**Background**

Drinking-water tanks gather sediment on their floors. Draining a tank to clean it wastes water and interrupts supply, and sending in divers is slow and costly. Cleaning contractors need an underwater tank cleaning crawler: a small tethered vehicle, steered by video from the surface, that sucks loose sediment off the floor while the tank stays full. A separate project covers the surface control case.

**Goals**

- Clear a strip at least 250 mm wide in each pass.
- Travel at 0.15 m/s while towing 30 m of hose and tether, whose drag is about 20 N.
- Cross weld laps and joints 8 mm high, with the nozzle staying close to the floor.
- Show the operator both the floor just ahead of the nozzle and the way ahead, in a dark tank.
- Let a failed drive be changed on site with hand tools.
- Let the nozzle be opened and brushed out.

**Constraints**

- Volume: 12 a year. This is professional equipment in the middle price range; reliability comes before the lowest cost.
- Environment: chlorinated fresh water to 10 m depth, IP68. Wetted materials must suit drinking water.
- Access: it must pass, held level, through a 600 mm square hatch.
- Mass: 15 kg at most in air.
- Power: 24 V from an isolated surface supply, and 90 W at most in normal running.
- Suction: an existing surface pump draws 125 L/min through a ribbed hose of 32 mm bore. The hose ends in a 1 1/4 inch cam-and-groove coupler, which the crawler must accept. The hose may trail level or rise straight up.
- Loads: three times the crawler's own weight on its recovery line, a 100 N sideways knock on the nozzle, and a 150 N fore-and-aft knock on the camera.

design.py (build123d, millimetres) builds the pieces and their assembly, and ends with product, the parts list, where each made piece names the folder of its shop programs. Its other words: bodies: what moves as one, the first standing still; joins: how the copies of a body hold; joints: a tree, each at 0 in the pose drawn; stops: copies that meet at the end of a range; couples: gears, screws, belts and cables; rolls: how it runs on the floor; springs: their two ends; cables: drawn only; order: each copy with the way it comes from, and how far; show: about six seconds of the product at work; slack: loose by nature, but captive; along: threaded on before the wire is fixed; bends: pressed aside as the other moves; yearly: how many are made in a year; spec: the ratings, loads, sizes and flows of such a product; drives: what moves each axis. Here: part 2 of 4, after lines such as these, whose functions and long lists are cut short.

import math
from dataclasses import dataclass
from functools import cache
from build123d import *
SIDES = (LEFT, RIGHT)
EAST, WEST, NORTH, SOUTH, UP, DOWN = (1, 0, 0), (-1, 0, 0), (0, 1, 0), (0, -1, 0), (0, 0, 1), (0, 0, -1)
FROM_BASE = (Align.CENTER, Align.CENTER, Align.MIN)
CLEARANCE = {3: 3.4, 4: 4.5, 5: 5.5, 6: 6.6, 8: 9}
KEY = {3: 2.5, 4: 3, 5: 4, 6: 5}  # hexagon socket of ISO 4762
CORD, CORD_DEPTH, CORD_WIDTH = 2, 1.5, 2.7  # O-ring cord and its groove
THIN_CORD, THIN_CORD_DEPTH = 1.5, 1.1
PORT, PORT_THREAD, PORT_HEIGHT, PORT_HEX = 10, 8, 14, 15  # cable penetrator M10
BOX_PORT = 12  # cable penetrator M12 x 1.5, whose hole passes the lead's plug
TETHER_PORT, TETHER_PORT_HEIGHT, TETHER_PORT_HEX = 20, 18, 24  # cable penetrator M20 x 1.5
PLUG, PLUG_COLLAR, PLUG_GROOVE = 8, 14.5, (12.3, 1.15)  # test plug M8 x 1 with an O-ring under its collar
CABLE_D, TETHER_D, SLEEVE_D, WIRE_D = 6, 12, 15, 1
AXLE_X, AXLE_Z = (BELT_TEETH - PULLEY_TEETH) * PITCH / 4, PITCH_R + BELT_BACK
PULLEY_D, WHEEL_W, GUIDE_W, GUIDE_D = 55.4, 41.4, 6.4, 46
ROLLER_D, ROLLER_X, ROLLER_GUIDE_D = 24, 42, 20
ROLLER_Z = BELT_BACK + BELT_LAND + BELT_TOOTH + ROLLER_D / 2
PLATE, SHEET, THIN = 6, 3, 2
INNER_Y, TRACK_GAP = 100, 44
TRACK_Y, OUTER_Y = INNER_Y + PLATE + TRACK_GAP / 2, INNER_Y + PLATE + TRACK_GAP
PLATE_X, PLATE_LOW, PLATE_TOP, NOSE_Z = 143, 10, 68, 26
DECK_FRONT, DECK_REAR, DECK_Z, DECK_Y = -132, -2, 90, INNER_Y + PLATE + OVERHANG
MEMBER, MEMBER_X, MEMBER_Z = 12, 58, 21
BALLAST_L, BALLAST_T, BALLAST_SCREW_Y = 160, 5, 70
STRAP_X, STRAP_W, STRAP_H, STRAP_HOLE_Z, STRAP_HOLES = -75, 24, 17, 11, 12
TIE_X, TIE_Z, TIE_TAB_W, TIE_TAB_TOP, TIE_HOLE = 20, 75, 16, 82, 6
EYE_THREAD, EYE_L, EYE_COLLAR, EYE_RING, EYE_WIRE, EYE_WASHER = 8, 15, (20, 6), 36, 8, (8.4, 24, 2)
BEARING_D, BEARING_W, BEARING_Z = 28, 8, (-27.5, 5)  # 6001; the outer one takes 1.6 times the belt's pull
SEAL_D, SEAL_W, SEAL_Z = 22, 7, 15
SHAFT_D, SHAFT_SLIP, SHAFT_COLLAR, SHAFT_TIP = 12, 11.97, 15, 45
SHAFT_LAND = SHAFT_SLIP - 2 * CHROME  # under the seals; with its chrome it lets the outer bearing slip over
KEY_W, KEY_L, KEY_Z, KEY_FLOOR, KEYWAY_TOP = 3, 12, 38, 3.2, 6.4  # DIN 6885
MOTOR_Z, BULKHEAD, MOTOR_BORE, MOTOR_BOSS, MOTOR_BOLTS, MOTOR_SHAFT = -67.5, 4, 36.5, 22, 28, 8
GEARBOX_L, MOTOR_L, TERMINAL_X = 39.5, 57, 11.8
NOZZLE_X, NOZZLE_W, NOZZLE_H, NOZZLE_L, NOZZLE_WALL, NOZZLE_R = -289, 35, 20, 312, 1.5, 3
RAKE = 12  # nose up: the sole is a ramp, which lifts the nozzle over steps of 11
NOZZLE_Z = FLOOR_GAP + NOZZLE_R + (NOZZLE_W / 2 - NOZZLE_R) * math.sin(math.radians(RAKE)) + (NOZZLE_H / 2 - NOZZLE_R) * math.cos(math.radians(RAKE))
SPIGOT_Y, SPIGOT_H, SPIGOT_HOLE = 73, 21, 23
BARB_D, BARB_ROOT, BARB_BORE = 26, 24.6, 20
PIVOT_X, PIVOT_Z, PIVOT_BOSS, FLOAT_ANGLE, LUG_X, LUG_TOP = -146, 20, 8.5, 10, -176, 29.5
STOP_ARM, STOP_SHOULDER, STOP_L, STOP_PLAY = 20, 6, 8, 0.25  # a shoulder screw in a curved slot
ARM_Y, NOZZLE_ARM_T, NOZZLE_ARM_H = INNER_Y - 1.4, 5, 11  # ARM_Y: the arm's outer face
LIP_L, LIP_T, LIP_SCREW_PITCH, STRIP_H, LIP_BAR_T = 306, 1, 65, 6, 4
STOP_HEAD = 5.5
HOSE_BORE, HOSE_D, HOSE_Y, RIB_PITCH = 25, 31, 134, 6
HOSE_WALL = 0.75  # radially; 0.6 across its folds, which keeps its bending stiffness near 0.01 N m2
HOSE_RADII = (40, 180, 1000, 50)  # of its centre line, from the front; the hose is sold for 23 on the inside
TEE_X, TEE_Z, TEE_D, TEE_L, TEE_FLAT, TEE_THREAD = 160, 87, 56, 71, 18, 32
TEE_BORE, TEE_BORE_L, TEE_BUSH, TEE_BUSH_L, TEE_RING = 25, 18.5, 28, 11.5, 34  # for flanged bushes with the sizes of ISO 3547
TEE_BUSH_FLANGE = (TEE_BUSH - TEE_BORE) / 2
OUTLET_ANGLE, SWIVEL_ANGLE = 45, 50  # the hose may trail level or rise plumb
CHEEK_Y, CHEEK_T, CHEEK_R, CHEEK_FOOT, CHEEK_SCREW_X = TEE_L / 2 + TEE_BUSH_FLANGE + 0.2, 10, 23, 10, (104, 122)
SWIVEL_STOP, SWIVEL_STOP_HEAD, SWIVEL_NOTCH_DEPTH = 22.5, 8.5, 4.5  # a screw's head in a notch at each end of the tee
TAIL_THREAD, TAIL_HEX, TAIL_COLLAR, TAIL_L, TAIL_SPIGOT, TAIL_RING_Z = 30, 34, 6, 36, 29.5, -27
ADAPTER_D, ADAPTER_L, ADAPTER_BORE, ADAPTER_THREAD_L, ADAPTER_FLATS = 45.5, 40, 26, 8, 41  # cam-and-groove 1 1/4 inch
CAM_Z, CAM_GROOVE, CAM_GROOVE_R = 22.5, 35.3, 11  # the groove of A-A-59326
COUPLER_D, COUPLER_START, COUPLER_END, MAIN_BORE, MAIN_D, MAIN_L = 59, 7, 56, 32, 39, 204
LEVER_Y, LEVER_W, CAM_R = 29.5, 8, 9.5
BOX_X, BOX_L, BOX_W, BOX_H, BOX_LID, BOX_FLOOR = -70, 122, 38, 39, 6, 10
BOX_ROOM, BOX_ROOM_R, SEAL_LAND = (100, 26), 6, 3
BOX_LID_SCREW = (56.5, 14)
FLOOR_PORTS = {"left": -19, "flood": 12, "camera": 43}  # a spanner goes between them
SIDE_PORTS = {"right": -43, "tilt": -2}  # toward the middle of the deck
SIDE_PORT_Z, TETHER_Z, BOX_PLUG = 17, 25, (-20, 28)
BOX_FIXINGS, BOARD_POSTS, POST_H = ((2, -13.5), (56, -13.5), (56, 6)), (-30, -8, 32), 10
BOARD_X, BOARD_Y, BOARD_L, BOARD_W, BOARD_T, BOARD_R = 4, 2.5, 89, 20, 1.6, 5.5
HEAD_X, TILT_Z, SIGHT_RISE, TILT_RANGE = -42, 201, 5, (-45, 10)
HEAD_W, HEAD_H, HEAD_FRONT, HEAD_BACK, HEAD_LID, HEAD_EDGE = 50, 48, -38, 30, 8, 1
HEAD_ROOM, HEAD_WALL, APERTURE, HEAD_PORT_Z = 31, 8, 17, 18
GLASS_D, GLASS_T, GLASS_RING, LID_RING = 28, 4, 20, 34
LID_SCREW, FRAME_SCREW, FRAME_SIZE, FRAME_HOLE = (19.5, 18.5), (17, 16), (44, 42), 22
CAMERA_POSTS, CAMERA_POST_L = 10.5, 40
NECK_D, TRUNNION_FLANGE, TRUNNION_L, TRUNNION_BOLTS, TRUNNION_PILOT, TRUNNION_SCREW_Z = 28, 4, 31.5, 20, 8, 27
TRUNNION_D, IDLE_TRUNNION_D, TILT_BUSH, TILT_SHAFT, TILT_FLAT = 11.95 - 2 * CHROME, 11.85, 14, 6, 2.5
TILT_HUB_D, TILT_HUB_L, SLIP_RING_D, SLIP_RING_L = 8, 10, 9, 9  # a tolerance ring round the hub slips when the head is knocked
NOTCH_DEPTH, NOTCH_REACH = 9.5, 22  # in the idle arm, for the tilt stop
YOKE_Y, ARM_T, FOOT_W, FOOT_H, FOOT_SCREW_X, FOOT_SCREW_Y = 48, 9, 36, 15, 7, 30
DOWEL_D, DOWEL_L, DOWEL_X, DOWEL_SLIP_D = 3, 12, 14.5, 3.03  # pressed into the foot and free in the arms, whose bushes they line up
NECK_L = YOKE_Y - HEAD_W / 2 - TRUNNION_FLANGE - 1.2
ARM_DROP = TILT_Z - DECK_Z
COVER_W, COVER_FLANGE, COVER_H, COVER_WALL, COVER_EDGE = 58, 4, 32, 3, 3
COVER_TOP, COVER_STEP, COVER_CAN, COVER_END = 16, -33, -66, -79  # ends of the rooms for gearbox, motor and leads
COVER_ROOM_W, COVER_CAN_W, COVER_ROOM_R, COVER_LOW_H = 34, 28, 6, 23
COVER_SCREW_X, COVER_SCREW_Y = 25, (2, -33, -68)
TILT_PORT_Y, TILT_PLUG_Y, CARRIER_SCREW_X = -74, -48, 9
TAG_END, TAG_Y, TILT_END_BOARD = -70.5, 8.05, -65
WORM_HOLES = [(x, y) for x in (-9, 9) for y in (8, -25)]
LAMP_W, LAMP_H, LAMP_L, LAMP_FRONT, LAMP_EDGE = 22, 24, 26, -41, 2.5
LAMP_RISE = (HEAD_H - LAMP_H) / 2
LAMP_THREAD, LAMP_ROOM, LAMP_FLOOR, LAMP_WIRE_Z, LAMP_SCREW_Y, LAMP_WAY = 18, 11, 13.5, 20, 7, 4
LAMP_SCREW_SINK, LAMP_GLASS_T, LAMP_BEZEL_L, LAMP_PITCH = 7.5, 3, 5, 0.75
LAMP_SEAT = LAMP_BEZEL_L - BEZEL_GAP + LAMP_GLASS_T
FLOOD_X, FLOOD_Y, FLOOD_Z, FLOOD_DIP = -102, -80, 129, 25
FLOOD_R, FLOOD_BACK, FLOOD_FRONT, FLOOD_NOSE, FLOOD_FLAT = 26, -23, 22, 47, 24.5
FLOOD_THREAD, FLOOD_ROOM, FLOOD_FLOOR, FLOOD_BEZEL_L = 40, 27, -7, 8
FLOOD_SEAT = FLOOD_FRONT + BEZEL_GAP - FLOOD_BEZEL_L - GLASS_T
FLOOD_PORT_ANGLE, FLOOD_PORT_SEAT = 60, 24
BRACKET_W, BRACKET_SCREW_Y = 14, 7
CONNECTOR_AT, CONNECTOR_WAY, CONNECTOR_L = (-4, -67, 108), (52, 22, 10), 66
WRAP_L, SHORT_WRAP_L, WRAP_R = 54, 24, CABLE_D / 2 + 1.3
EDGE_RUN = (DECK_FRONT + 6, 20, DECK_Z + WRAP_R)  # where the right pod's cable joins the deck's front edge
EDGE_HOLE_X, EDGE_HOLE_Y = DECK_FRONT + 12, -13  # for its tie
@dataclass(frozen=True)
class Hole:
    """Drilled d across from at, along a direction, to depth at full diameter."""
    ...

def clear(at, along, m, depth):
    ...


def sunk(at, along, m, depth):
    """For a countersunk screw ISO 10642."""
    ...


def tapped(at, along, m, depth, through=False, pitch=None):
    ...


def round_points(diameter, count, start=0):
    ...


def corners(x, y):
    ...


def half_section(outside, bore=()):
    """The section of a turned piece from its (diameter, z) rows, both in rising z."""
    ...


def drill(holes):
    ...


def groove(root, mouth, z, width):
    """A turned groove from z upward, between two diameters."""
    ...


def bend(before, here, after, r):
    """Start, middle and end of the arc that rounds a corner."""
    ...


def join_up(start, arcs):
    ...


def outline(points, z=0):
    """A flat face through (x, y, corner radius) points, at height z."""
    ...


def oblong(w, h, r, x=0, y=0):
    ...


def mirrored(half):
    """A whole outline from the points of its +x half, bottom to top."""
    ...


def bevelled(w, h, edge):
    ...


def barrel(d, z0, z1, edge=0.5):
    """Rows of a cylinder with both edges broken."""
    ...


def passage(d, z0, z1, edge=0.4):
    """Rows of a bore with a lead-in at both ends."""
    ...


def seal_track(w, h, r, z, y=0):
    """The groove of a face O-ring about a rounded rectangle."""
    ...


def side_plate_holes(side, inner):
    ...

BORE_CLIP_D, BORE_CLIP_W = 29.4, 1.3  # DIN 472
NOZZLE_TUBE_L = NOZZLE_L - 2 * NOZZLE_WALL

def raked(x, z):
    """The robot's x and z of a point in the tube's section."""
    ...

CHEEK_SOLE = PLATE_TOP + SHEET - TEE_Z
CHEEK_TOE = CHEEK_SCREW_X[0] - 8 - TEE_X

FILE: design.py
CHEEK_OUTLINE = [(CHEEK_TOE, CHEEK_SOLE, 1), (-26, CHEEK_SOLE, 3.2), (-26, -CHEEK_R, 3.5), (CHEEK_R, -CHEEK_R, CHEEK_R), (CHEEK_R, CHEEK_R, CHEEK_R), (-13, CHEEK_R, CHEEK_R), (-31, CHEEK_SOLE + CHEEK_FOOT, 4), (CHEEK_TOE, CHEEK_SOLE + CHEEK_FOOT, 3)]
STOP_AT = round_points(2 * SWIVEL_STOP, 1, 180 + OUTLET_ANGLE)[0]
CHEEK_TAPS = [tapped((0, 0, CHEEK_T), DOWN, TAIL_THREAD, CHEEK_T, True, 1.5), tapped((*STOP_AT, CHEEK_T), DOWN, 5, CHEEK_T, True)]
CHEEK_HOLES = [clear((x - TEE_X, CHEEK_SOLE, CHEEK_T / 2), NORTH, 4, CHEEK_FOOT) for x in CHEEK_SCREW_X]


def make_swivel_cheek():
    with BuildPart() as cheek:
        extrude(outline(CHEEK_OUTLINE), CHEEK_T, UP)
        drill(CHEEK_TAPS + CHEEK_HOLES)
    return cheek.part


TAIL_JOURNAL, TAIL_NOSE, HEX_CORNERS = TEE_BORE - 0.1, TEE_BORE - 0.3, TAIL_HEX / math.cos(math.radians(30))  # only the bush touches it
TAIL_STEP = -CHEEK_T - TEE_BUSH_L
TAIL_OUTSIDE = [(TAIL_NOSE - 1.2, -TAIL_SPIGOT), (TAIL_NOSE, 1.3 - TAIL_SPIGOT), (TAIL_NOSE, TAIL_STEP - 0.5), (TAIL_JOURNAL, TAIL_STEP), (TAIL_JOURNAL, -CHEEK_T), (TAIL_THREAD - 2, -CHEEK_T), (TAIL_THREAD, 1 - CHEEK_T), (TAIL_THREAD, 0), (HEX_CORNERS + 1, 0), (HEX_CORNERS + 1, TAIL_COLLAR - 1.8), (TAIL_HEX, TAIL_COLLAR), (BARB_D, TAIL_COLLAR), (BARB_D, TAIL_L - 3), (BARB_D - 2.2, TAIL_L)]
TAIL_BORE = [(BARB_BORE, -TAIL_SPIGOT), (BARB_BORE, TAIL_L)]
TAIL_GROOVES = [(TEE_BORE - 2 * CORD_DEPTH, TAIL_RING_Z, CORD_WIDTH), (TAIL_THREAD - 2.3, -2.5, 2.5), (BARB_ROOT, 12, 10), (BARB_ROOT, 25, 6)]  # root, start, width


def make_hose_tail():
    with BuildPart() as tail:
        revolve(half_section(TAIL_OUTSIDE, TAIL_BORE), Axis.Z)
        with BuildSketch():
            RegularPolygon(TAIL_HEX / 2, 6, major_radius=False)
        extrude(amount=TAIL_L, both=True, mode=Mode.INTERSECT)
        for root, z, width in TAIL_GROOVES:
            groove(root, root + 5, z, width)
    return tail.part


TEE_OUTSIDE = barrel(TEE_D, -TEE_L / 2, TEE_L / 2, 1)
TEE_SEAT_L = TEE_BUSH_L - TEE_BUSH_FLANGE + 0.5
TEE_MOUTH = [(BARB_BORE, TEE_BORE_L), (TEE_BORE, TEE_BORE_L), (TEE_BORE, TEE_SEAT_L + 1.5), (TEE_BORE + 1, TEE_SEAT_L), (TEE_BUSH, TEE_SEAT_L), (TEE_BUSH, 0.7), (TEE_BUSH + 0.8, 0)]  # diameter and depth
TEE_PASSAGE = [(d, s * (TEE_L / 2 - depth)) for s in SIDES for d, depth in TEE_MOUTH[::s]]
TEE_PORT = Hole((TEE_FLAT, 0, 0), WEST, TEE_THREAD - 1.5, TEE_FLAT, False, TEE_THREAD, 1.5, 15)  # the adapter is set in it with threadlocker


def swivel_notch():
    """Open to the outside, so that silt falls out; its round ends meet the stop screw's head."""
    swing = SWIVEL_ANGLE - math.degrees(STOP_PLAY / SWIVEL_STOP)
    with BuildSketch() as notch:
        Polygon((0, 0), *[round_points(TEE_D + 10, 1, 180 + k * swing)[0] for k in (-1, 0, 1)], align=None)
        Circle(SWIVEL_STOP, mode=Mode.SUBTRACT)
        offset(amount=SWIVEL_STOP_HEAD / 2 + STOP_PLAY)
    return notch.sketch


def make_swivel_tee():
    seat_plane = Plane(TEE_PORT.at, z_dir=TEE_PORT.along)
    with BuildPart() as tee:
        revolve(half_section(TEE_OUTSIDE, TEE_PASSAGE), Axis.Z)
        split(bisect_by=seat_plane)  # the adapter's seat
        with Locations(seat_plane):
            Cylinder(TEE_PORT.d / 2, TEE_PORT.depth, align=FROM_BASE, mode=Mode.SUBTRACT)
            Cylinder(TEE_PORT.tap / 2, TEE_PORT.tap_depth, align=FROM_BASE, mode=Mode.SUBTRACT)
        with BuildSketch(seat_plane):
            Circle(TEE_RING / 2 + CORD_WIDTH)
            Circle(TEE_RING / 2, mode=Mode.SUBTRACT)
        extrude(amount=CORD_DEPTH, mode=Mode.SUBTRACT)
        for s in SIDES:
            extrude(Pos(0, 0, s * TEE_L / 2) * swivel_notch(), SWIVEL_NOTCH_DEPTH, (0, 0, -s), mode=Mode.SUBTRACT)
    return tee.part


ADAPTER_OUTSIDE = [(TEE_THREAD - 2, -ADAPTER_THREAD_L), (TEE_THREAD, 1 - ADAPTER_THREAD_L), (TEE_THREAD, 0), (ADAPTER_D - 1, 0), (ADAPTER_D, 0.5), (ADAPTER_D, ADAPTER_L - 1.5), (ADAPTER_D - 3, ADAPTER_L)]
ADAPTER_PASSAGE = [(ADAPTER_BORE, -ADAPTER_THREAD_L), (ADAPTER_BORE, ADAPTER_L)]
ADAPTER_RELIEF, ADAPTER_FLAT_H = (TEE_THREAD - 2.3, -2.5, 2.5), 6.5


def make_coupler_adapter():
    with BuildPart() as adapter:
        revolve(half_section(ADAPTER_OUTSIDE, ADAPTER_PASSAGE), Axis.Z)
        groove(ADAPTER_RELIEF[0], TEE_THREAD + 1, *ADAPTER_RELIEF[1:])
        with Locations((0, 0, CAM_Z)):
            Torus(CAM_GROOVE / 2 + CAM_GROOVE_R, CAM_GROOVE_R, mode=Mode.SUBTRACT)
        with Locations(*[(s * (ADAPTER_FLATS + 10) / 2, 0, 0) for s in SIDES]):
            Box(10, ADAPTER_D, ADAPTER_FLAT_H, align=FROM_BASE, mode=Mode.SUBTRACT)  # for the spanner
    return adapter.part


# ---- Junction box
BOX_OUTLINE = oblong(BOX_L, BOX_W, 3)
BOX_SEAL = (BOX_ROOM[0] + 2 * SEAL_LAND, BOX_ROOM[1] + 2 * SEAL_LAND, BOX_ROOM_R + SEAL_LAND)
BOX_TOP_HOLES = [tapped((x, y, BOX_H), DOWN, 3, 7.5) for x, y in corners(*BOX_LID_SCREW)]
BOX_BOTTOM_HOLES = [tapped((x, 0, 0), UP, BOX_PORT, BOX_FLOOR, True, 1.5) for x in FLOOR_PORTS.values()] + [tapped((x, y, 0), UP, 3, 6) for x, y in BOX_FIXINGS]
BOX_SIDE_PORTS = {name: tapped((x, -BOX_W / 2, SIDE_PORT_Z), NORTH, BOX_PORT, 10.5, pitch=1.5) for name, x in SIDE_PORTS.items()}
BOX_TETHER_PORT, BOX_TEST_PORT = tapped((BOX_L / 2, 0, TETHER_Z), WEST, TETHER_PORT, 13, True, 1.5), tapped((BOX_PLUG[0], BOX_W / 2, BOX_PLUG[1]), SOUTH, PLUG, 6, True, 1)
BOX_SIDE_HOLES = [*BOX_SIDE_PORTS.values(), BOX_TETHER_PORT, BOX_TEST_PORT]
BOX_POST_HOLES = [tapped((x, 0, BOX_FLOOR), DOWN, 3, 7) for x in BOARD_POSTS]


def make_junction_box():
    with BuildPart() as box:
        extrude(outline(BOX_OUTLINE), BOX_H, UP)
        extrude(outline(oblong(*BOX_ROOM, BOX_ROOM_R), BOX_FLOOR), BOX_H, UP, mode=Mode.SUBTRACT)
        extrude(seal_track(*BOX_SEAL, BOX_H), CORD_DEPTH, DOWN, mode=Mode.SUBTRACT)
        drill(BOX_TOP_HOLES + BOX_BOTTOM_HOLES + BOX_SIDE_HOLES + BOX_POST_HOLES)
    return box.part


BOX_LID_HOLES = [sunk((x, y, BOX_LID), DOWN, 3, BOX_LID) for x, y in corners(*BOX_LID_SCREW)]


def make_junction_lid():
    with BuildPart() as lid:
        extrude(outline(BOX_OUTLINE), BOX_LID, UP)
        drill(BOX_LID_HOLES)
    return lid.part


def make_terminal_board():
    with BuildPart() as board:
        with BuildSketch():
            add(outline(oblong(BOARD_L, BOARD_W, BOARD_R, BOARD_X, BOARD_Y)))
            with Locations(*[(x, 0) for x in BOARD_POSTS]):
                Circle(1.6, mode=Mode.SUBTRACT)
        extrude(amount=BOARD_T)
    return board.part


# ---- Yoke. The arms lie about the tilt axis: y is the height, z points away from the camera
FOOT_END_HOLES = [tapped((x, y, FOOT_H / 2), (0, -y / YOKE_Y, 0), 4, 9) for x, y in corners(FOOT_SCREW_X, YOKE_Y)]
FOOT_DOWEL_HOLES = [Hole((x, s * YOKE_Y, FOOT_H / 2), (0, -s, 0), DOWEL_D, DOWEL_L / 2 + 2, False, ream=True) for s in SIDES for x in (-DOWEL_X, DOWEL_X)]
FOOT_HOLES = [tapped((0, s * FOOT_SCREW_Y, FOOT_H), DOWN, 5, FOOT_H, True) for s in SIDES]


def make_yoke_foot():
    with BuildPart() as foot:
        Box(FOOT_W, 2 * YOKE_Y, FOOT_H, align=FROM_BASE)
        drill(FOOT_HOLES + FOOT_END_HOLES + FOOT_DOWEL_HOLES)
    return foot.part


ARM_FOOT_HOLES = [clear((s * FOOT_SCREW_X, FOOT_H / 2 - ARM_DROP, ARM_T), DOWN, 4, ARM_T) for s in SIDES]
ARM_DOWEL_HOLES = [Hole((s * DOWEL_X, FOOT_H / 2 - ARM_DROP, ARM_T), DOWN, DOWEL_SLIP_D, ARM_T, ream=True) for s in SIDES]
FLANGE_TOP, FLANGE_END = COVER_TOP + 6, COVER_END - 7
FLANGE_HALF = [(COVER_W / 2, FLANGE_END + 11, 4), (COVER_W / 2, FLANGE_TOP - 12, 4), (COVER_W / 2 - 12, FLANGE_TOP, 4)]
DRIVE_ARM_OUTLINE = mirrored([(FOOT_W / 2, -ARM_DROP, 1), (FOOT_W / 2, FLANGE_END, 8), *FLANGE_HALF])
COVER_OUTLINE = mirrored([(FOOT_W / 2, FLANGE_END, 4), *FLANGE_HALF])
COVER_SEAL, COVER_MIDDLE = (COVER_ROOM_W + 2 * SEAL_LAND, COVER_TOP - COVER_END + 2 * SEAL_LAND, COVER_ROOM_R + SEAL_LAND), (COVER_TOP + COVER_END) / 2
COVER_SCREWS = [(s * COVER_SCREW_X, y) for s in SIDES for y in COVER_SCREW_Y]
TILT_SEAL_DEPTH = SEAL_W + 1.5
DRIVE_ARM_HOLES = [tapped((x, y, ARM_T), DOWN, 3, ARM_T, True) for x, y in COVER_SCREWS] + [tapped((s * CARRIER_SCREW_X, TILT_PORT_Y, ARM_T), DOWN, 3, 6) for s in SIDES]
DRIVE_ARM_HOLES += [tapped((0, TILT_PORT_Y, ARM_T), DOWN, PORT, ARM_T, True), tapped((0, TILT_PLUG_Y, ARM_T), DOWN, PLUG, ARM_T, True, 1), *ARM_FOOT_HOLES, *ARM_DOWEL_HOLES]


def make_drive_arm():
    with BuildPart() as arm:
        extrude(outline(DRIVE_ARM_OUTLINE), ARM_T, UP)
        with Locations((0, 0, -NECK_L)):
            Cylinder(NECK_D / 2, NECK_L, align=FROM_BASE)
        bore = [(SEAL_D + 1, -NECK_L), (SEAL_D, 0.5 - NECK_L), (SEAL_D, TILT_SEAL_DEPTH - NECK_L), (TILT_BUSH, TILT_SEAL_DEPTH - NECK_L), (TILT_BUSH, ARM_T)]
        revolve(half_section(bore), Axis.Z, mode=Mode.SUBTRACT)
        extrude(seal_track(*COVER_SEAL, ARM_T, COVER_MIDDLE), CORD_DEPTH, DOWN, mode=Mode.SUBTRACT)
        drill(DRIVE_ARM_HOLES)
    return arm.part


IDLE_ARM_OUTLINE = oblong(FOOT_W, ARM_DROP + FOOT_W / 2, 1, 0, (FOOT_W / 2 - ARM_DROP) / 2)[:2] + mirrored([(FOOT_W / 2, 7, 4), (10, NECK_D / 2 + 2, 4)])


def tilt_notch():
    """Its flanks meet the stop screw's head at both ends of the tilt."""
    (down, up), head = TILT_RANGE, STOP_HEAD / 2
    points = [(down, head, 0), (down, head, NOTCH_REACH), ((down + up) / 2, 0, NOTCH_REACH + 2), (up, -head, NOTCH_REACH), (up, -head, 0)]
    return [(*tuple(Vector(x, y).rotate(Axis.Z, turn))[:2], 0) for turn, x, y in points]


def make_idle_arm():
    with BuildPart() as arm:
        extrude(outline(IDLE_ARM_OUTLINE), ARM_T, UP)
        with Locations((0, 0, -NECK_L)):
            Cylinder(NECK_D / 2, NECK_L, align=FROM_BASE)
        revolve(half_section([(TILT_BUSH + 1, -NECK_L), (TILT_BUSH, 0.5 - NECK_L), (TILT_BUSH, ARM_T)]), Axis.Z, mode=Mode.SUBTRACT)
        extrude(outline(tilt_notch(), ARM_T), NOTCH_DEPTH, DOWN, mode=Mode.SUBTRACT)
        drill(ARM_FOOT_HOLES + ARM_DOWEL_HOLES)
    return arm.part


def cover_bulge(end):
    wide, slim = COVER_ROOM_W / 2 + COVER_WALL, COVER_CAN_W / 2 + COVER_WALL
    return mirrored([(slim, end - COVER_WALL, 7), (slim, COVER_STEP - 11, 12), (wide, COVER_STEP - 1, 12), (wide, COVER_TOP + COVER_WALL, 7)])


COVER_CREASE, COVER_CREASE_DEPTH = COVER_STEP - COVER_WALL, 1
COVER_ROOMS = [  # outline and depth
    (oblong(COVER_ROOM_W, COVER_TOP - COVER_STEP, COVER_ROOM_R, 0, (COVER_TOP + COVER_STEP) / 2), COVER_H - COVER_WALL),
    (oblong(COVER_CAN_W, COVER_STEP + 10 - COVER_CAN, COVER_ROOM_R, 0, (COVER_STEP + 10 + COVER_CAN) / 2), COVER_H - COVER_WALL - 0.5),
    (oblong(COVER_CAN_W, COVER_CAN + 10 - COVER_END, COVER_ROOM_R, 0, (COVER_CAN + 10 + COVER_END) / 2), COVER_LOW_H - COVER_WALL),
]
COVER_HOLES = [clear((x, y, 0), UP, 3, COVER_FLANGE) for x, y in COVER_SCREWS]


def make_tilt_cover():
    with BuildPart() as cover:
        extrude(outline(cover_bulge(COVER_CAN)), COVER_H, UP)
        chamfer(cover.edges().group_by(Axis.Z)[-1], COVER_EDGE)
        extrude(outline(oblong(COVER_W, 50, 0, 0, COVER_CREASE - 25), COVER_H), COVER_CREASE_DEPTH, DOWN, mode=Mode.SUBTRACT)
        extrude(outline(cover_bulge(COVER_END)), COVER_LOW_H, UP)
        extrude(outline(COVER_OUTLINE), COVER_FLANGE, UP)
        for room, depth in COVER_ROOMS:
            extrude(outline(room), depth, UP, mode=Mode.SUBTRACT)
        drill(COVER_HOLES)
    return cover.part


CARRIER_HOLES = [sunk((x, y, 0), UP, 3, SHEET) for x, y in WORM_HOLES]


def carrier_blank():
    wide, slim = COVER_ROOM_W / 2 - 1, COVER_CAN_W / 2 - 0.8
    with BuildSketch() as blank:
        add(outline(mirrored([(slim, COVER_END + 0.6, 4.2), (slim, COVER_STEP + 2, 2), (wide, COVER_STEP + 6, 2), (wide, COVER_TOP - 1.5, 4)])))
        Circle(5.5, mode=Mode.SUBTRACT)  # clears the gear motor's bush
        with Locations((0, TILT_PORT_Y - 3)):
            SlotCenterToCenter(6, 8, rotation=90, mode=Mode.SUBTRACT)  # for the leads
        with Locations((0, TILT_PLUG_Y)):
            Circle(PLUG / 2, mode=Mode.SUBTRACT)  # opens the arm's test port to the housing
        with Locations((-CARRIER_SCREW_X, TILT_PORT_Y), (CARRIER_SCREW_X, TILT_PORT_Y)):
            Circle(CLEARANCE[3] / 2, mode=Mode.SUBTRACT)
    return blank.sketch


def make_motor_carrier():
    with BuildPart() as carrier:
        extrude(carrier_blank(), SHEET, UP)
        drill(CARRIER_HOLES)
    return carrier.part


TRUNNION_BORE = Hole((0, 0, TRUNNION_L), DOWN, SLIP_RING_D, TILT_HUB_L + 2, False, sink=SLIP_RING_D + 0.6, ream=True)
TRUNNION_HOLES = [sunk((x, y, TRUNNION_FLANGE), DOWN, 3, TRUNNION_FLANGE) for x, y in round_points(TRUNNION_BOLTS, 3)]
TILT_STOP_TAP = tapped((IDLE_TRUNNION_D / 2, 0, TRUNNION_SCREW_Z), WEST, 3, IDLE_TRUNNION_D, True)


def trunnion_outside(journal):
    pilot = TRUNNION_PILOT - 0.05
    return [(pilot - 0.6, -2.5), (pilot, -2.2), (pilot, 0), *barrel(NECK_D, 0, TRUNNION_FLANGE, 0.3), (journal, TRUNNION_FLANGE), (journal, TRUNNION_L - 1.6), (journal - 1.4, TRUNNION_L)]


def trunnion(journal, hole):
    with BuildPart() as pin:
        revolve(half_section(trunnion_outside(journal)), Axis.Z)
        drill([hole, *TRUNNION_HOLES])
    return pin.part


def make_trunnion():
    """The driven one; its seal runs on hard chrome."""
    return trunnion(TRUNNION_D, TRUNNION_BORE)


def make_idle_trunnion():
    return trunnion(IDLE_TRUNNION_D, TILT_STOP_TAP)


TILT_HUB_OUTSIDE = barrel(TILT_HUB_D, 0, TILT_HUB_L, 0.3)


def tilt_hub_bore():
    """The D of the gear motor's shaft."""
    with BuildSketch() as bore:
        Circle(TILT_SHAFT / 2)
        with Locations((TILT_FLAT + TILT_SHAFT / 2, 0)):
            Rectangle(TILT_SHAFT, TILT_SHAFT, mode=Mode.SUBTRACT)
    return bore.sketch


def make_tilt_hub():
    with BuildPart() as hub:
        revolve(half_section(TILT_HUB_OUTSIDE), Axis.Z)
        extrude(tilt_hub_bore(), TILT_HUB_L, UP, mode=Mode.SUBTRACT)
    return hub.part


# ---- Camera head
HEAD_OUTLINE = bevelled(HEAD_W, HEAD_H, HEAD_EDGE)
HEAD_BACK_HOLES = [tapped((x, y, HEAD_BACK), DOWN, 3, 9) for x, y in corners(*LID_SCREW)]
HEAD_FRONT_HOLES = [tapped((x, y, HEAD_FRONT), UP, 3, 6) for x, y in corners(*FRAME_SCREW)]
HEAD_SIDE_HOLES = [tapped((0, -HEAD_H / 2, HEAD_PORT_Z), NORTH, PORT, 10, True)]
for s in SIDES:
    wall, inward = s * HEAD_W / 2, (-s, 0, 0)
    HEAD_SIDE_HOLES += [Hole((wall, -SIGHT_RISE, 0), inward, TRUNNION_PILOT, 3.5, False, ream=True), Hole((wall, LAMP_RISE, LAMP_FRONT + LAMP_WIRE_Z), inward, LAMP_WAY, 19)]
    HEAD_SIDE_HOLES += [tapped((wall, up - SIGHT_RISE, z), inward, 3, 6.8) for up, z in round_points(TRUNNION_BOLTS, 3)]
    HEAD_SIDE_HOLES += [tapped((wall, LAMP_RISE + k * LAMP_SCREW_Y, LAMP_FRONT + LAMP_WIRE_Z), inward, 3, 6.5) for k in (-1, 1)]


def make_camera_box():
    with BuildPart() as box:
        extrude(outline(HEAD_OUTLINE, HEAD_FRONT), HEAD_BACK - HEAD_FRONT, UP)
        seat = HEAD_FRONT + GLASS_T
        room = [(GLASS_D + 0.3, HEAD_FRONT), (GLASS_D + 0.3, seat), (APERTURE, seat), (APERTURE, HEAD_FRONT + HEAD_WALL), (HEAD_ROOM, HEAD_FRONT + HEAD_WALL), (HEAD_ROOM, HEAD_BACK)]
        revolve(half_section(room), Axis.Z, mode=Mode.SUBTRACT)
        groove(GLASS_RING, GLASS_RING + 2 * CORD_WIDTH, seat, CORD_DEPTH)
        groove(LID_RING, LID_RING + 2 * CORD_WIDTH, HEAD_BACK - CORD_DEPTH, CORD_DEPTH)
        drill(HEAD_BACK_HOLES + HEAD_FRONT_HOLES + HEAD_SIDE_HOLES)
    return box.part


LID_OUTER_HOLES = [*[sunk((x, y, HEAD_LID), DOWN, 3, HEAD_LID) for x, y in corners(*LID_SCREW)], tapped((0, 0, HEAD_LID), DOWN, PLUG, HEAD_LID, True, 1)]
LID_INNER_HOLES = [tapped((s * CAMERA_POSTS, 0, 0), UP, 3, 5) for s in SIDES]


def make_camera_lid():
    with BuildPart() as lid:
        extrude(outline(HEAD_OUTLINE), HEAD_LID, UP)
        drill(LID_OUTER_HOLES + LID_INNER_HOLES)
    return lid.part


FRAME_HOLES = [sunk((x, y, SHEET), DOWN, 3, SHEET) for x, y in corners(*FRAME_SCREW)]


def window_frame_blank():
    with BuildSketch() as blank:
        RectangleRounded(*FRAME_SIZE, 5)
        Circle(FRAME_HOLE / 2, mode=Mode.SUBTRACT)
    return blank.sketch


def make_window_frame():
    with BuildPart() as frame:
        extrude(window_frame_blank(), SHEET, UP)
        drill(FRAME_HOLES)
    return frame.part


LAMP_GLASS_D, FLOOD_GLASS_D = LAMP_THREAD - 1.2, FLOOD_THREAD - 1.5
LAMP_RING, FLOOD_RING = 13, 30  # each O-ring lies against the inner wall of a groove in its window's seat


def window(d, thickness):
    with BuildPart() as glass:
        Cylinder(d / 2, thickness, align=FROM_BASE)
    return glass.part


def make_camera_window():
    return window(GLASS_D, GLASS_T)


def make_lamp_window():
    return window(LAMP_GLASS_D, LAMP_GLASS_T)


def make_flood_window():
    return window(FLOOD_GLASS_D, GLASS_T)


LAMP_OUTLINE = [(-LAMP_W / 2, -LAMP_H / 2, 0), *bevelled(LAMP_W, LAMP_H, LAMP_EDGE)[:4], (-LAMP_W / 2, LAMP_H / 2, 0)]
LAMP_TAP = Hole((0, 0, 0), UP, LAMP_THREAD - LAMP_PITCH, LAMP_SEAT, False, LAMP_THREAD, LAMP_PITCH, LAMP_BEZEL_L + 1.4)
LAMP_LEAD_X, LAMP_RING_D, LEAD_SLEEVE_L, LEAD_SLEEVE_IN = -3, 8, 20, 6
LAMP_LEAD_HOLE = Hole((LAMP_LEAD_X, 0, LAMP_FLOOR), UP, LAMP_WAY, LAMP_WIRE_Z - LAMP_FLOOR + 1, False)  # the leads are bedded in silicone here
LAMP_CROSS_HOLE = Hole((-LAMP_W / 2, 0, LAMP_WIRE_Z), EAST, LAMP_WAY, LAMP_W / 2 + LAMP_LEAD_X, False)
LAMP_SCREW_HOLES = [clear((LAMP_W / 2, s * LAMP_SCREW_Y, LAMP_WIRE_Z), WEST, 3, LAMP_W) for s in SIDES]


def make_lamp_block():
    with BuildPart() as block:
        extrude(outline(LAMP_OUTLINE), LAMP_L, UP)
        room = [(LAMP_TAP.tap, 0), (LAMP_TAP.tap, LAMP_TAP.tap_depth), (LAMP_TAP.d, LAMP_TAP.tap_depth), (LAMP_TAP.d, LAMP_SEAT), (LAMP_ROOM, LAMP_SEAT), (LAMP_ROOM, LAMP_FLOOR)]
        revolve(half_section(room), Axis.Z, mode=Mode.SUBTRACT)
        groove(LAMP_RING, LAMP_TAP.d, LAMP_SEAT, THIN_CORD_DEPTH)
        drill([LAMP_LEAD_HOLE, LAMP_CROSS_HOLE, *LAMP_SCREW_HOLES])
        drill([Hole(LAMP_CROSS_HOLE.at, EAST, LAMP_RING_D, THIN_CORD_DEPTH), *[Hole(h.at, WEST, 6, LAMP_SCREW_SINK) for h in LAMP_SCREW_HOLES]])
    return block.part


@dataclass(frozen=True)
class Bezel:
    """A threaded ring that clamps a window on its seat; its head stands on z = 0."""

    thread: float
    pitch: float
    length: float
    head: float
    bore: float
    relief: float
    height: float = 3

    @property
    def outside(self):
        return [(self.thread - 1.3 * self.pitch, -self.length), (self.thread, 0.65 * self.pitch - self.length), (self.thread, 0), (self.head, 0), (self.head, self.height - 0.8), (self.head - 1.6, self.height)]

    @property
    def inside(self):
        return [(self.bore, -self.length), (self.bore, self.height - 0.5), (self.bore + 1, self.height)]

    @property
    def pins(self):
        return [Hole((x, y, self.height), DOWN, 2, 1.6, False) for x, y in round_points((self.head + self.bore) / 2 - 0.5, 2)]


LAMP_BEZEL, FLOOD_BEZEL = Bezel(LAMP_THREAD, LAMP_PITCH, LAMP_BEZEL_L, 21.5, 12, 1.3), Bezel(FLOOD_THREAD, 1, FLOOD_BEZEL_L, FLOOD_NOSE, 31, 1.5)


def bezel(size):
    with BuildPart() as ring:
        revolve(half_section(size.outside, size.inside), Axis.Z)
        groove(size.thread - 1.5 * size.pitch, size.thread + 1, -size.relief, size.relief)
        drill(size.pins)  # for a pin spanner
    return ring.part


def make_lamp_bezel():
    return bezel(LAMP_BEZEL)


def make_flood_bezel():
    return bezel(FLOOD_BEZEL)


# ---- Floodlight
FLOOD_BACK_D = 2 * math.sqrt(FLOOD_R**2 - FLOOD_BACK**2)
FLOOD_THREAD_END, FLOOD_MINOR = FLOOD_SEAT + 1.7, FLOOD_THREAD - FLOOD_BEZEL.pitch
FLOOD_PORT_WAY = (0, math.sin(math.radians(FLOOD_PORT_ANGLE)), -math.cos(math.radians(FLOOD_PORT_ANGLE)))
FLOOD_PORT = tapped(tuple(FLOOD_PORT_SEAT * v for v in FLOOD_PORT_WAY), tuple(-v for v in FLOOD_PORT_WAY), PORT, 10.3)
FLOOD_PIVOTS = [tapped((s * FLOOD_FLAT, 0, 0), (-s, 0, 0), 4, 7.2) for s in SIDES]


def make_flood_body():
    with BuildPart() as body:
        with BuildSketch(Plane.XZ):
            with BuildLine():
                RadiusArc((FLOOD_BACK_D / 2, FLOOD_BACK), (FLOOD_R, 0), -FLOOD_R)
                Polyline((FLOOD_R, 0), (FLOOD_NOSE / 2, FLOOD_FRONT), (0, FLOOD_FRONT), (0, FLOOD_BACK), (FLOOD_BACK_D / 2, FLOOD_BACK))
            make_face()
        revolve(axis=Axis.Z)
        room = [(FLOOD_ROOM, FLOOD_FLOOR), (FLOOD_ROOM, FLOOD_SEAT), (FLOOD_MINOR, FLOOD_SEAT), (FLOOD_MINOR, FLOOD_THREAD_END), (FLOOD_THREAD, FLOOD_THREAD_END), (FLOOD_THREAD, FLOOD_FRONT)]
        revolve(half_section(room), Axis.Z, mode=Mode.SUBTRACT)
        groove(FLOOD_RING, FLOOD_RING + 2 * CORD_WIDTH, FLOOD_SEAT - CORD_DEPTH, CORD_DEPTH)
        Box(2 * FLOOD_FLAT, 3 * FLOOD_R, 3 * FLOOD_R, mode=Mode.INTERSECT)  # flats for the bracket
        split(bisect_by=Plane(FLOOD_PORT.at, z_dir=FLOOD_PORT.along))  # the penetrator's seat
        drill([FLOOD_PORT, *FLOOD_PIVOTS])
    return body.part


BRACKET_H = FLOOD_Z - DECK_Z

def make_flood_bracket():
    with BuildPart() as bracket:
        top, out = BRACKET_H + BRACKET_W / 2, FLOOD_FLAT + THIN
        section = outline([(out, 0, 2 * THIN), (out, top, 0), (FLOOD_FLAT, top, 0), (FLOOD_FLAT, THIN, THIN), (-FLOOD_FLAT, THIN, THIN), (-FLOOD_FLAT, top, 0), (-out, top, 0), (-out, 0, 2 * THIN)])
        extrude(Plane.XZ * section, BRACKET_W / 2, both=True)
        with BuildSketch(Plane.YZ):
            SlotCenterToCenter(2 * BRACKET_H, BRACKET_W, rotation=90)
        extrude(amount=out, both=True, mode=Mode.INTERSECT)  # round ears
        drill([*[clear((s * BRACKET_SCREW_Y, 0, 0), UP, 3, THIN) for s in SIDES], clear((-out, 0, BRACKET_H), EAST, 4, 2 * out)])
    return bracket.part


# ---- Bought parts
def turned(outside, bore=()):
    with BuildPart() as part:
        revolve(half_section(outside, bore), Axis.Z)
    return part.part


def socket(across, top, depth):
    with BuildSketch(Plane.XY.offset(top)) as hexagon:
        RegularPolygon(across / 2, 6, major_radius=False)
    extrude(hexagon.sketch, -depth, mode=Mode.SUBTRACT)


def hexagon(across, z, height):
    with BuildSketch(Plane.XY.offset(z)) as flats:
        RegularPolygon(across / 2, 6, major_radius=False)
    extrude(flats.sketch, height)


@cache
def make_screw(standard, m, length):
    cap, button = {3: 5.5, 4: 7, 5: 8.5}[m], 1.9 * m
    head, key = {
        "ISO4762": ([(m, 0), (cap, 0), (cap, 0.9 * m), (0.9 * cap, m)], KEY[m]),
        "ISO7380": ([(m, 0), (button, 0), (button, 0.08 * m), (0.9 * button, 0.22 * m), (0.7 * button, 0.42 * m), (0.42 * button, 0.55 * m)], {3: 2, 4: 2.5, 5: 3}[m]),
        "ISO10642": ([(m, -0.62 * m), (2.24 * m, 0)], {3: 2, 4: 2.5, 5: 3}[m]),
        "ISO4026": ([(m, 0)], m / 2),
    }[standard]
    with BuildPart() as screw:
        revolve(half_section([(0.76 * m, -length), (m, 0.12 * m - length), *head]), Axis.Z)
        socket(key, head[-1][1], 0.4 * m)
    return screw.part


@cache
def make_lock_nut(m):
    across, height, top = {4: (7, 3.2, 5), 5: (8, 4.7, 6.2), 8: (13, 6.8, 9.2)}[m]
    with BuildPart() as nut:
        hexagon(across, 0, height)
        Cylinder(0.46 * across, top, align=FROM_BASE)
        Cylinder(m / 2, top, align=FROM_BASE, mode=Mode.SUBTRACT)
    return nut.part


def make_thin_nut():
    with BuildPart() as nut:
        hexagon(8, 0, 2.5)
        Cylinder(2.5, 2.5, align=FROM_BASE, mode=Mode.SUBTRACT)
    return nut.part


@cache
def make_washer(bore, d, thickness):
    return turned([(d, 0), (d, thickness)], [(bore, 0), (bore, thickness)])


def make_shoulder_screw(length):
    with BuildPart() as screw:
        revolve(half_section([(4, -9.5), (5, -9), (5, -2), (3.9, -2), (3.9, 0), (STOP_SHOULDER, 0), (STOP_SHOULDER, length), (10, length), (10, length + 4.1), (9.2, length + 4.5)]), Axis.Z)
        socket(3, length + 4.5, 2.5)
    return screw.part


@cache
def make_standoff(length, stud):
    with BuildPart() as post:
        with BuildSketch():
            RegularPolygon(5.5 / 2, 6, major_radius=False, rotation=30)
        extrude(amount=length)
        revolve(half_section([(2.4, -stud), (3, 0.3 - stud), (3, -0.75), (2.35, -0.75), (2.35, 0)]), Axis.Z)
        drill([Hole((0, 0, length), DOWN, 3, 6)])
    return post.part


@cache
def make_bush(bore, d, length, flange):
    wall = (d - bore) / 2  # its flange is as thick
    end = wall - length
    return turned([(d - 0.9, end), (d, end + 0.8), (d, 0), (flange, 0), (flange, wall)], [(bore, end), (bore, wall - 0.3), (bore + 0.6, wall)])


@cache
def make_o_ring(bore, cord):
    with BuildPart() as ring:
        Torus((bore + cord) / 2, cord / 2)
    return ring.part


def make_laid_o_ring(w, h, r):
    with BuildPart() as ring:
        with BuildSketch(Plane.XZ.shift_origin((w / 2, 0, 0))):
            Circle(CORD / 2)
        sweep(path=outline(oblong(w, h, r)).wire())
    return ring.part


def make_shaft_seal():
    """The short, backed lip of a pressure seal, and a dust lip."""
    lip = [(SEAL_D - 0.7, 0), (SEAL_D, 0.7), (SEAL_D, 6.3), (SEAL_D - 0.7, SEAL_W), (19.4, SEAL_W), (19.2, 3), (17.4, 3), (17.4, 4.6), (16.4, 5.4), (14, 5.4), (SHAFT_LAND - 0.1, 4), (13.4, 2.2), (13.4, 1.4), (SHAFT_LAND - 0.1, 0.7), (SHAFT_LAND - 0.1, 0.3), (15, 0)]
    return turned(lip[:-1], lip[-1:])


def make_bearing_inner_ring():
    return turned([(17.1, 0), (17.1, BEARING_W)], passage(SHAFT_D, 0, BEARING_W, 0.3))


def make_bearing_outer_ring():
    return turned(barrel(BEARING_D, 0, BEARING_W, 0.3), [(24, 0), (24, 0.4), (17.3, 0.4), (17.3, BEARING_W - 0.4), (24, BEARING_W - 0.4), (24, BEARING_W)])


def make_slip_ring():
    with BuildPart() as ring:
        with BuildSketch():
            Circle(SLIP_RING_D / 2 + 0.03)  # the crests of its waves, squeezed between hub and trunnion
            with PolarLocations(SLIP_RING_D / 2 + 0.05, 8):
                Circle(0.35, mode=Mode.SUBTRACT)
            Circle(TILT_HUB_D / 2 - 0.02, mode=Mode.SUBTRACT)
            Rectangle(SLIP_RING_D, 0.5, align=(Align.MIN, Align.CENTER), mode=Mode.SUBTRACT)
        extrude(amount=SLIP_RING_L)
    return ring.part


def make_dowel():
    return turned(barrel(DOWEL_D, 0, DOWEL_L, 0.3))


def make_bore_circlip():
    with BuildPart() as ring:
        with BuildSketch():
            Circle(BORE_CLIP_D / 2)
            with Locations((0, -0.6)):
                Circle(BORE_CLIP_D / 2 - 2.3, mode=Mode.SUBTRACT)
            with Locations((-4.7, -11.2), (4.7, -11.2)):
                Circle(2.1)
                Circle(1, mode=Mode.SUBTRACT)
            Rectangle(5.4, BORE_CLIP_D, align=(Align.CENTER, Align.MAX), mode=Mode.SUBTRACT)
        extrude(amount=1.2)
    return ring.part


def make_key():
    with BuildPart() as key:
        with BuildSketch():
            SlotOverall(KEY_L, KEY_W)
        extrude(amount=KEY_W)
        chamfer(key.edges().filter_by(Plane.XY), 0.2)
    return key.part


def make_penetrator(m, cable, across, height):
    with BuildPart() as penetrator:
        revolve(half_section([(m - 1.4, -PORT_THREAD), (m, 0.7 - PORT_THREAD), (m, 0), (across - 2.5, 0), (across - 2.5, height - 1), (across - 4.5, height)]), Axis.Z)
        hexagon(across, 0, 5)
        Cylinder(cable / 2 + 0.1, 3 * height, mode=Mode.SUBTRACT)
    return penetrator.part


def make_test_plug():
    with BuildPart() as plug:
        revolve(half_section([(PLUG - 1.4, -8), (PLUG, -7.3), (PLUG, 0), (PLUG_COLLAR, 0), (PLUG_COLLAR, 3.5), (PLUG_COLLAR - 1, 4)]), Axis.Z)
        groove(PLUG, PLUG_GROOVE[0], 0, PLUG_GROOVE[1])
        socket(4, 4, 4)
    return plug.part


def make_track_gearbox():
    with BuildPart() as box:
        revolve(half_section([*barrel(36, -GEARBOX_L, 0, 0.4), (MOTOR_BOSS, 0), (MOTOR_BOSS, 2.5)]), Axis.Z)
        for z in (-8, 2 - GEARBOX_L):
            groove(35.2, 37, z, 0.5)
        drill([Hole((0, 0, 2.5), DOWN, MOTOR_SHAFT + 0.2, 9.5), *[Hole((x, y, 0), DOWN, 3, 7) for x, y in round_points(MOTOR_BOLTS, 4, 45)]])
    return box.part


def make_track_motor():
    end = -GEARBOX_L - MOTOR_L
    with BuildPart() as motor:
        revolve(half_section([(11.5, end - 2), (11.5, end), (33.8, end), (35.8, end + 1), (35.8, -GEARBOX_L)]), Axis.Z)
        with Locations((-TERMINAL_X, 0, end - 2.5), (TERMINAL_X, 0, end - 2.5)):
            Box(0.5, 3.2, 7)
    return motor.part


def plug_body(size, mode, grip=0):
    """What a plug has inside its socket, with its key; the socket stands on z = 0."""
    length, width, height, _ = size
    with Locations((0, 0, 2)):
        Box(length - 1.6 + grip, width - 1.6 + grip, height - 2, align=FROM_BASE, mode=mode)
        Box(1.5, width / 2, height - 2, align=(Align.CENTER, Align.MIN, Align.MIN), mode=mode)


def make_lead_socket(size, tag_x=0, tag_w=0):
    """A motor's socket stands on a small board, which is soldered on its tags."""
    with BuildPart() as shroud:
        Box(*size[:3], align=FROM_BASE)
        plug_body(size, Mode.SUBTRACT)
        if tag_x:
            with BuildSketch():
                RectangleRounded(2 * tag_x + 4, 8, 2)
                with Locations((-tag_x, 0), (tag_x, 0)):
                    Rectangle(0.5, tag_w, mode=Mode.SUBTRACT)
            extrude(amount=-BOARD_T)
    return shroud.part


def make_lead_plug(size):
    length, width, height, mated = size
    with BuildPart() as plug:
        plug_body(size, Mode.ADD, 0.06)  # its friction lock
        with Locations((0, 0, height)):
            Box(length, width - 1.6, mated - height, align=FROM_BASE)
    return plug.part


def flatted_shaft(d, start, end, flat, flat_length):
    with BuildPart() as shaft:
        revolve(half_section(barrel(d, start, end, 0.4)), Axis.Z)
        with Locations((flat, 0, end - flat_length / 2)):
            Box(d, d, flat_length, mode=Mode.SUBTRACT)
    return shaft.part


def make_track_motor_shaft():
    return flatted_shaft(MOTOR_SHAFT, -7, 20, 7, 15)


def make_tilt_gearbox():
    with BuildPart() as box:
        extrude(outline(oblong(46, 32, 3, -8.5)), 25, DOWN)
        Cylinder(5, 0.8, align=FROM_BASE)
        drill([Hole((0, 0, 0.8), DOWN, TILT_SHAFT + 0.1, 25.8), *[Hole((y, x, 0), DOWN, 3, 5) for x, y in WORM_HOLES]])
    return box.part


def make_tilt_motor():
    with BuildPart() as motor:
        with Locations(Plane((-31.5, 0, -12.5), z_dir=WEST)):
            add(turned([(24.4, 0), (24.4, 29.5), (21.4, 31), (9.8, 31), (9.8, 33.4)]))
    return motor.part


def make_tilt_motor_tags():
    with BuildPart() as tags:
        with Locations(*[(TAG_END + 4, s * TAG_Y, -12.5) for s in SIDES]):
            Box(8, 0.5, 2.8)
            Cylinder(0.6, 3, rotation=(90, 0, 0), mode=Mode.SUBTRACT)
    return tags.part


def make_tilt_motor_shaft():
    return flatted_shaft(TILT_SHAFT, -25, 14, TILT_FLAT + TILT_SHAFT / 2, 11)


def make_camera_module():
    """It looks along z from its board."""
    with BuildPart() as camera:
        with BuildSketch():
            Circle(14.5)
            Rectangle(30, 18, mode=Mode.INTERSECT)
        extrude(amount=BOARD_T)
        Box(13, 13, 10, align=FROM_BASE)
        revolve(half_section([(12, 10), (12, 16), (14, 16), (14, 22), (9, 22), (5, 22.8)]), Axis.Z)
        drill([clear((s * CAMERA_POSTS, 0, 0), UP, 3, BOARD_T) for s in SIDES])
    return camera.part


def make_led_module(d):
    with BuildPart() as led:
        Cylinder(d / 2, BOARD_T, align=FROM_BASE)
        with Locations((-d / 2, 0, 0)):
            Cylinder(d / 3.6, 3 * BOARD_T, mode=Mode.SUBTRACT)  # notch for the leads
        Box(d / 3.6, d / 3.6, BOARD_T + 1.5, align=FROM_BASE)
    return led.part


def make_reflector(throat, mouth, height):
    return turned([(throat + 1, 0), (mouth + 1, height)], [(throat, 0), (mouth, height)])


def make_eye_bolt():
    """Its ring stands fore and aft, in the plane of the pull."""
    collar, height = EYE_COLLAR
    with BuildPart() as eye:
        revolve(half_section([(EYE_THREAD - 1.5, -EYE_L), (EYE_THREAD, 0.75 - EYE_L), (EYE_THREAD, 0), (collar, 0), (collar, height - 2), (collar - 6, height)]), Axis.Z)
        with Locations(Plane.XZ.shift_origin((0, 0, EYE_RING / 2 + 0.5))):
            Torus((EYE_RING - EYE_WIRE) / 2, EYE_WIRE / 2)
    return eye.part


HOSE_START, HOSE_KNEE, HOSE_END, HOSE_CUFFS = 4, 54, CHEEK_Y + CHEEK_T + TAIL_COLLAR + 1, (4, 24)
HOSE_CORNERS = [(x, SPIGOT_Y, z) for x, z in (raked(0, NOZZLE_H / 2 + SPIGOT_H), raked(0, NOZZLE_H / 2 + HOSE_KNEE))]
HOSE_CORNERS += [(-165, 139, TEE_Z), (-20, HOSE_Y, TEE_Z), (TEE_X, HOSE_Y, TEE_Z), (TEE_X, HOSE_END, TEE_Z)]


def make_right_hose():
    way = [*map(Vector, HOSE_CORNERS)]
    bends = [*map(bend, way, way[1:], way[2:], HOSE_RADII)]
    with BuildLine() as line:
        join_up(way[0], [*bends, [way[-1]] * 3])
    path, (front, rear) = line.wire(), HOSE_CUFFS
    count = 2 * int((path.length - front - rear) / RIB_PITCH) + 1
    cuff, crest, root = (HOSE_D, HOSE_BORE), (HOSE_D, HOSE_D - 2 * HOSE_WALL), (HOSE_BORE + 2 * HOSE_WALL, HOSE_BORE)
    folds = [(front + k * RIB_PITCH / 2, cuff if k in (0, count - 1) else root if k % 2 else crest) for k in range(count)]
    rows = [(path @ (along / path.length), path % (along / path.length), size) for along, size in [(0, cuff), *folds, (path.length, cuff)]]
    skin, room = ([Face(Wire.make_circle(size[k] / 2, Plane(at, heading.cross(Vector(-1, 0, 1)), heading))) for at, heading, size in rows] for k in (0, 1))
    with BuildPart() as hose:
        loft(skin, ruled=True)
        loft(room, ruled=True, mode=Mode.SUBTRACT)
    return hose.part


def make_left_hose():
    return mirror(make_right_hose(), Plane.XZ)


def make_hose_cuff():
    """The front one of a hose's two moulded cuffs, in its spigot's coordinates."""
    return turned([(HOSE_D, HOSE_START), (HOSE_D, SPIGOT_H)], [(HOSE_BORE, HOSE_START), (HOSE_BORE, SPIGOT_H)])


@cache
def make_hose_clip(d):
    with BuildPart() as clip:
        with BuildSketch():
            Circle(d / 2 + 0.5)
            with Locations((d / 2 + 1, 0)):
                RectangleRounded(5, 8, 1)
                Rectangle(3.6, 6, mode=Mode.SUBTRACT)  # the pinched ear
            Circle(d / 2 - 0.2, mode=Mode.SUBTRACT)
        extrude(amount=3.5, both=True)
    return clip.part


def cable_tie(loop, head):
    with BuildPart() as tie:
        with BuildSketch():
            inside = outline(loop)
            add(offset(inside, 1.2, kind=Kind.ARC, mode=Mode.PRIVATE))
            add(inside, mode=Mode.SUBTRACT)
        extrude(amount=1.8, both=True)
        with Locations(head):
            Box(4.6, 4.6, 6)
    return tie.part


def make_hose_tie():
    """Round the hose at the origin and through the plate's tab at -x."""
    near, far, low, high, r = INNER_Y - HOSE_Y, INNER_Y + PLATE - HOSE_Y, TIE_Z + 2.3 - TEE_Z, TIE_TAB_TOP - TEE_Z, HOSE_D / 2
    return cable_tie([(near, low, 0), (far, low, 0), (-3, -r, r), (r, -r, r), (r, r, r), (-5, r, r), (near, high + 0.1, 0)], (near - 3, (low + high) / 2, 0))


def make_wrap_tie():
    """Round the wrapped cable at the origin, the deck's edge at -x and back up through the deck."""
    edge, hole, under = DECK_FRONT - EDGE_RUN[0], EDGE_HOLE_X - EDGE_RUN[0] - 1.6, -WRAP_R - SHEET
    return cable_tie([(edge, under, 0), (hole, under, 0), (hole, WRAP_R, WRAP_R), (edge, WRAP_R, WRAP_R)], (0, under - 3, 0))


def make_coupler():
    """Cam-and-groove coupler with hose shank, in the adapter's coordinates."""
    gasket, shank = ADAPTER_L + 5, COUPLER_END + 46
    with BuildPart() as coupler:
        outside = [(COUPLER_D - 2, COUPLER_START), (COUPLER_D, COUPLER_START + 1), (COUPLER_D, COUPLER_END - 6), (COUPLER_D - 10, COUPLER_END), (MAIN_BORE + 0.6, COUPLER_END), (MAIN_BORE + 0.6, shank - 4), (MAIN_BORE - 2, shank)]
        revolve(half_section(outside, [(ADAPTER_D + 2, COUPLER_START), (ADAPTER_D + 0.5, COUPLER_START + 1.5), (ADAPTER_D + 0.5, gasket - 0.8), (ADAPTER_BORE, gasket - 0.8), (ADAPTER_BORE, shank)]), Axis.Z)
        for side in SIDES:
            lug = outline([(side * 25, CAM_Z - 10, 0), (side * 35, CAM_Z - 7, 4), (side * 35, CAM_Z + 9, 4), (side * 25, CAM_Z + 22, 0)])
            extrude(Plane.YZ * lug, LEVER_W / 2 + 5, both=True)
            with Locations((0, side * LEVER_Y, CAM_Z)):
                Box(LEVER_W + 0.4, 20, 2 * CAM_R + 1.5, mode=Mode.SUBTRACT)
            with Locations((0, side * (COUPLER_D / 2 + 2), CAM_Z + 15)):
                Box(LEVER_W + 0.4, 8, 30, mode=Mode.SUBTRACT)
    return coupler.part


def make_cam_lever():
    """Closed, with its finger ring; the cam lies toward -y."""
    nose = Vector(CAM_GROOVE / 2 + CAM_GROOVE_R - LEVER_Y, 0) + Vector(CAM_R - CAM_GROOVE_R, 0).rotate(Axis.Z, -15)  # it bears on the groove's outer flank
    with BuildPart() as lever:
        with BuildSketch(Plane.YZ):
            with Locations(nose):
                Circle(CAM_R)
            Rectangle(11, 3 * CAM_R, align=(Align.MIN, Align.CENTER), mode=Mode.SUBTRACT)
            Circle(6)
            add(outline([(-2, 0, 0), (5.5, 2, 0), (6.5, 36, 8), (5, 54, 3), (-3, 54, 3), (1, 36, 8), (0.5, 8, 0)]))
        extrude(amount=LEVER_W / 2, both=True)
        with Locations(Plane((0, 10, 50), z_dir=(1, 0, 1))):
            Torus(10, 1.2)
    return lever.part


def make_main_hose():
    """It starts with a smooth cuff."""
    cuff = 30  # the ribs are a helix and run on for 30 m
    ribs = [row for z in range(cuff, MAIN_L, RIB_PITCH) for row in ((MAIN_D - 2.4, z + 1), (MAIN_D - 2.4, z + 2.5), (MAIN_D, z + 3.8), (MAIN_D, z + RIB_PITCH - 0.3))]
    return turned([(MAIN_D, 0), (MAIN_D, cuff), *ribs], [(MAIN_BORE, 0), (MAIN_BORE, ribs[-1][1])])


def make_connector_plug():
    """Moulded on its cable."""
    return turned([(9, 0), (16, 8), (17, 10), (17, 34)], [(CABLE_D, 0), (CABLE_D, 34)])


def make_connector_socket():
    return turned([(17, 34), (17, 57), (9, CONNECTOR_L)], [(CABLE_D, 34), (CABLE_D, CONNECTOR_L)])


def make_locking_sleeve():
    with BuildPart() as sleeve:
        revolve(half_section(barrel(26, 18, 55, 1), [(17, 18), (17, 55)]), Axis.Z)
        with BuildSketch(Plane.XY.offset(22)):
            with PolarLocations(14.2, 8):
                Circle(2)
        extrude(amount=29, mode=Mode.SUBTRACT)  # finger flutes
    return sleeve.part


def make_spiral_wrap(length):
    pitch = 9
    with BuildPart() as wrap:
        with BuildLine() as turns:
            Helix(pitch, length - pitch, CABLE_D / 2 + 0.7, (0, 0, pitch / 2))
        with BuildSketch(Plane.XZ):
            with Locations((CABLE_D / 2 + 0.7, pitch / 2)):
                Rectangle(1.2, pitch - 1.4)
        sweep(path=turns.line, is_frenet=True)
    return wrap.part


# ---- Places
def facing(point, way, across=None):
    """A place at a point with its z along a direction."""
    return Plane(origin=point, x_dir=across, z_dir=way).location


def seat(hole):
    """Where a screw's head lies on a hole."""
    return facing(Vector(hole.at) + Vector(hole.along) * (0.05 if hole.sink else 0), -Vector(hole.along))


def upright(y, x=0, z=0):
    """A flat piece stood up, with its thickness from y toward -y."""
    return Pos(x, y, z) * Rot(90, 0, 0)


def outward(side, x, y, z):
    """z points away from the middle plane, y up."""
    return facing((x, side * y, z), (0, side, 0), (-side, 0, 0))


def level(z, way=UP):
    return facing((0, 0, z), way, EAST)


def heads(points, z, way=UP):
    return [facing((x, y, z), way, EAST) for x, y in points]


def within(places, inner):
    return [place * at for place in places for at in inner]


def plate_screws(inner, first, last):
    plates = INNER_PLATES if inner else OUTER_PLATES
    return [plate * seat(h) for s, plate in zip(SIDES, plates) for h in side_plate_holes(s, inner)[first:last]]


INNER_PLATES, OUTER_PLATES = [upright(-INNER_Y), upright(INNER_Y + PLATE)], [upright(-OUTER_Y), upright(OUTER_Y + PLATE)]
BALLAST, DECK, REAR = level(MEMBER_Z - MEMBER / 2 - BALLAST_T), level(DECK_Z - SHEET), level(PLATE_TOP)
PODS = [outward(s, s * AXLE_X, INNER_Y, AXLE_Z) for s in SIDES]
MOTORS = within(PODS, [level(MOTOR_Z)])
BEARINGS = within(PODS, [*map(level, BEARING_Z)])
MOTOR_SOCKETS = within(MOTORS, [level(-GEARBOX_L - MOTOR_L - 2 - BOARD_T, DOWN)])
IDLERS = [outward(s, -s * AXLE_X, TRACK_Y, AXLE_Z) for s in SIDES]
ROLLERS = [outward(s, x, TRACK_Y, ROLLER_Z) for s in SIDES for x in (-ROLLER_X, ROLLER_X)]
WHEEL_ENDS = [level(WHEEL_W / 2), level(-WHEEL_W / 2, DOWN)]
STRAPS = [Pos(STRAP_X, s * (INNER_Y + PLATE), PLATE_TOP) * Rot(0, 0, 90 * s) for s in SIDES]
NOZZLE = Pos(NOZZLE_X, 0, NOZZLE_Z) * Rot(0, RAKE, 0)
NOZZLE_CAPS = [NOZZLE * facing((0, s * NOZZLE_TUBE_L / 2, 0), (0, s, 0), EAST) for s in SIDES]
SPIGOTS = [NOZZLE * Pos(0, s * SPIGOT_Y, NOZZLE_H / 2) for s in SIDES]
LIP = NOZZLE * facing((NOZZLE_W / 2 + LIP_BAR_T, 0, 0), EAST, NORTH)
PIVOTS = [outward(s, PIVOT_X, ARM_Y, PIVOT_Z) for s in SIDES]
PIVOT_SLEEVES = [facing((PIVOT_X, s * INNER_Y, PIVOT_Z), (0, -s, 0), EAST) for s in SIDES]
NOZZLE_STOPS = [outward(s, PIVOT_X - STOP_ARM, ARM_Y, PIVOT_Z) for s in SIDES]
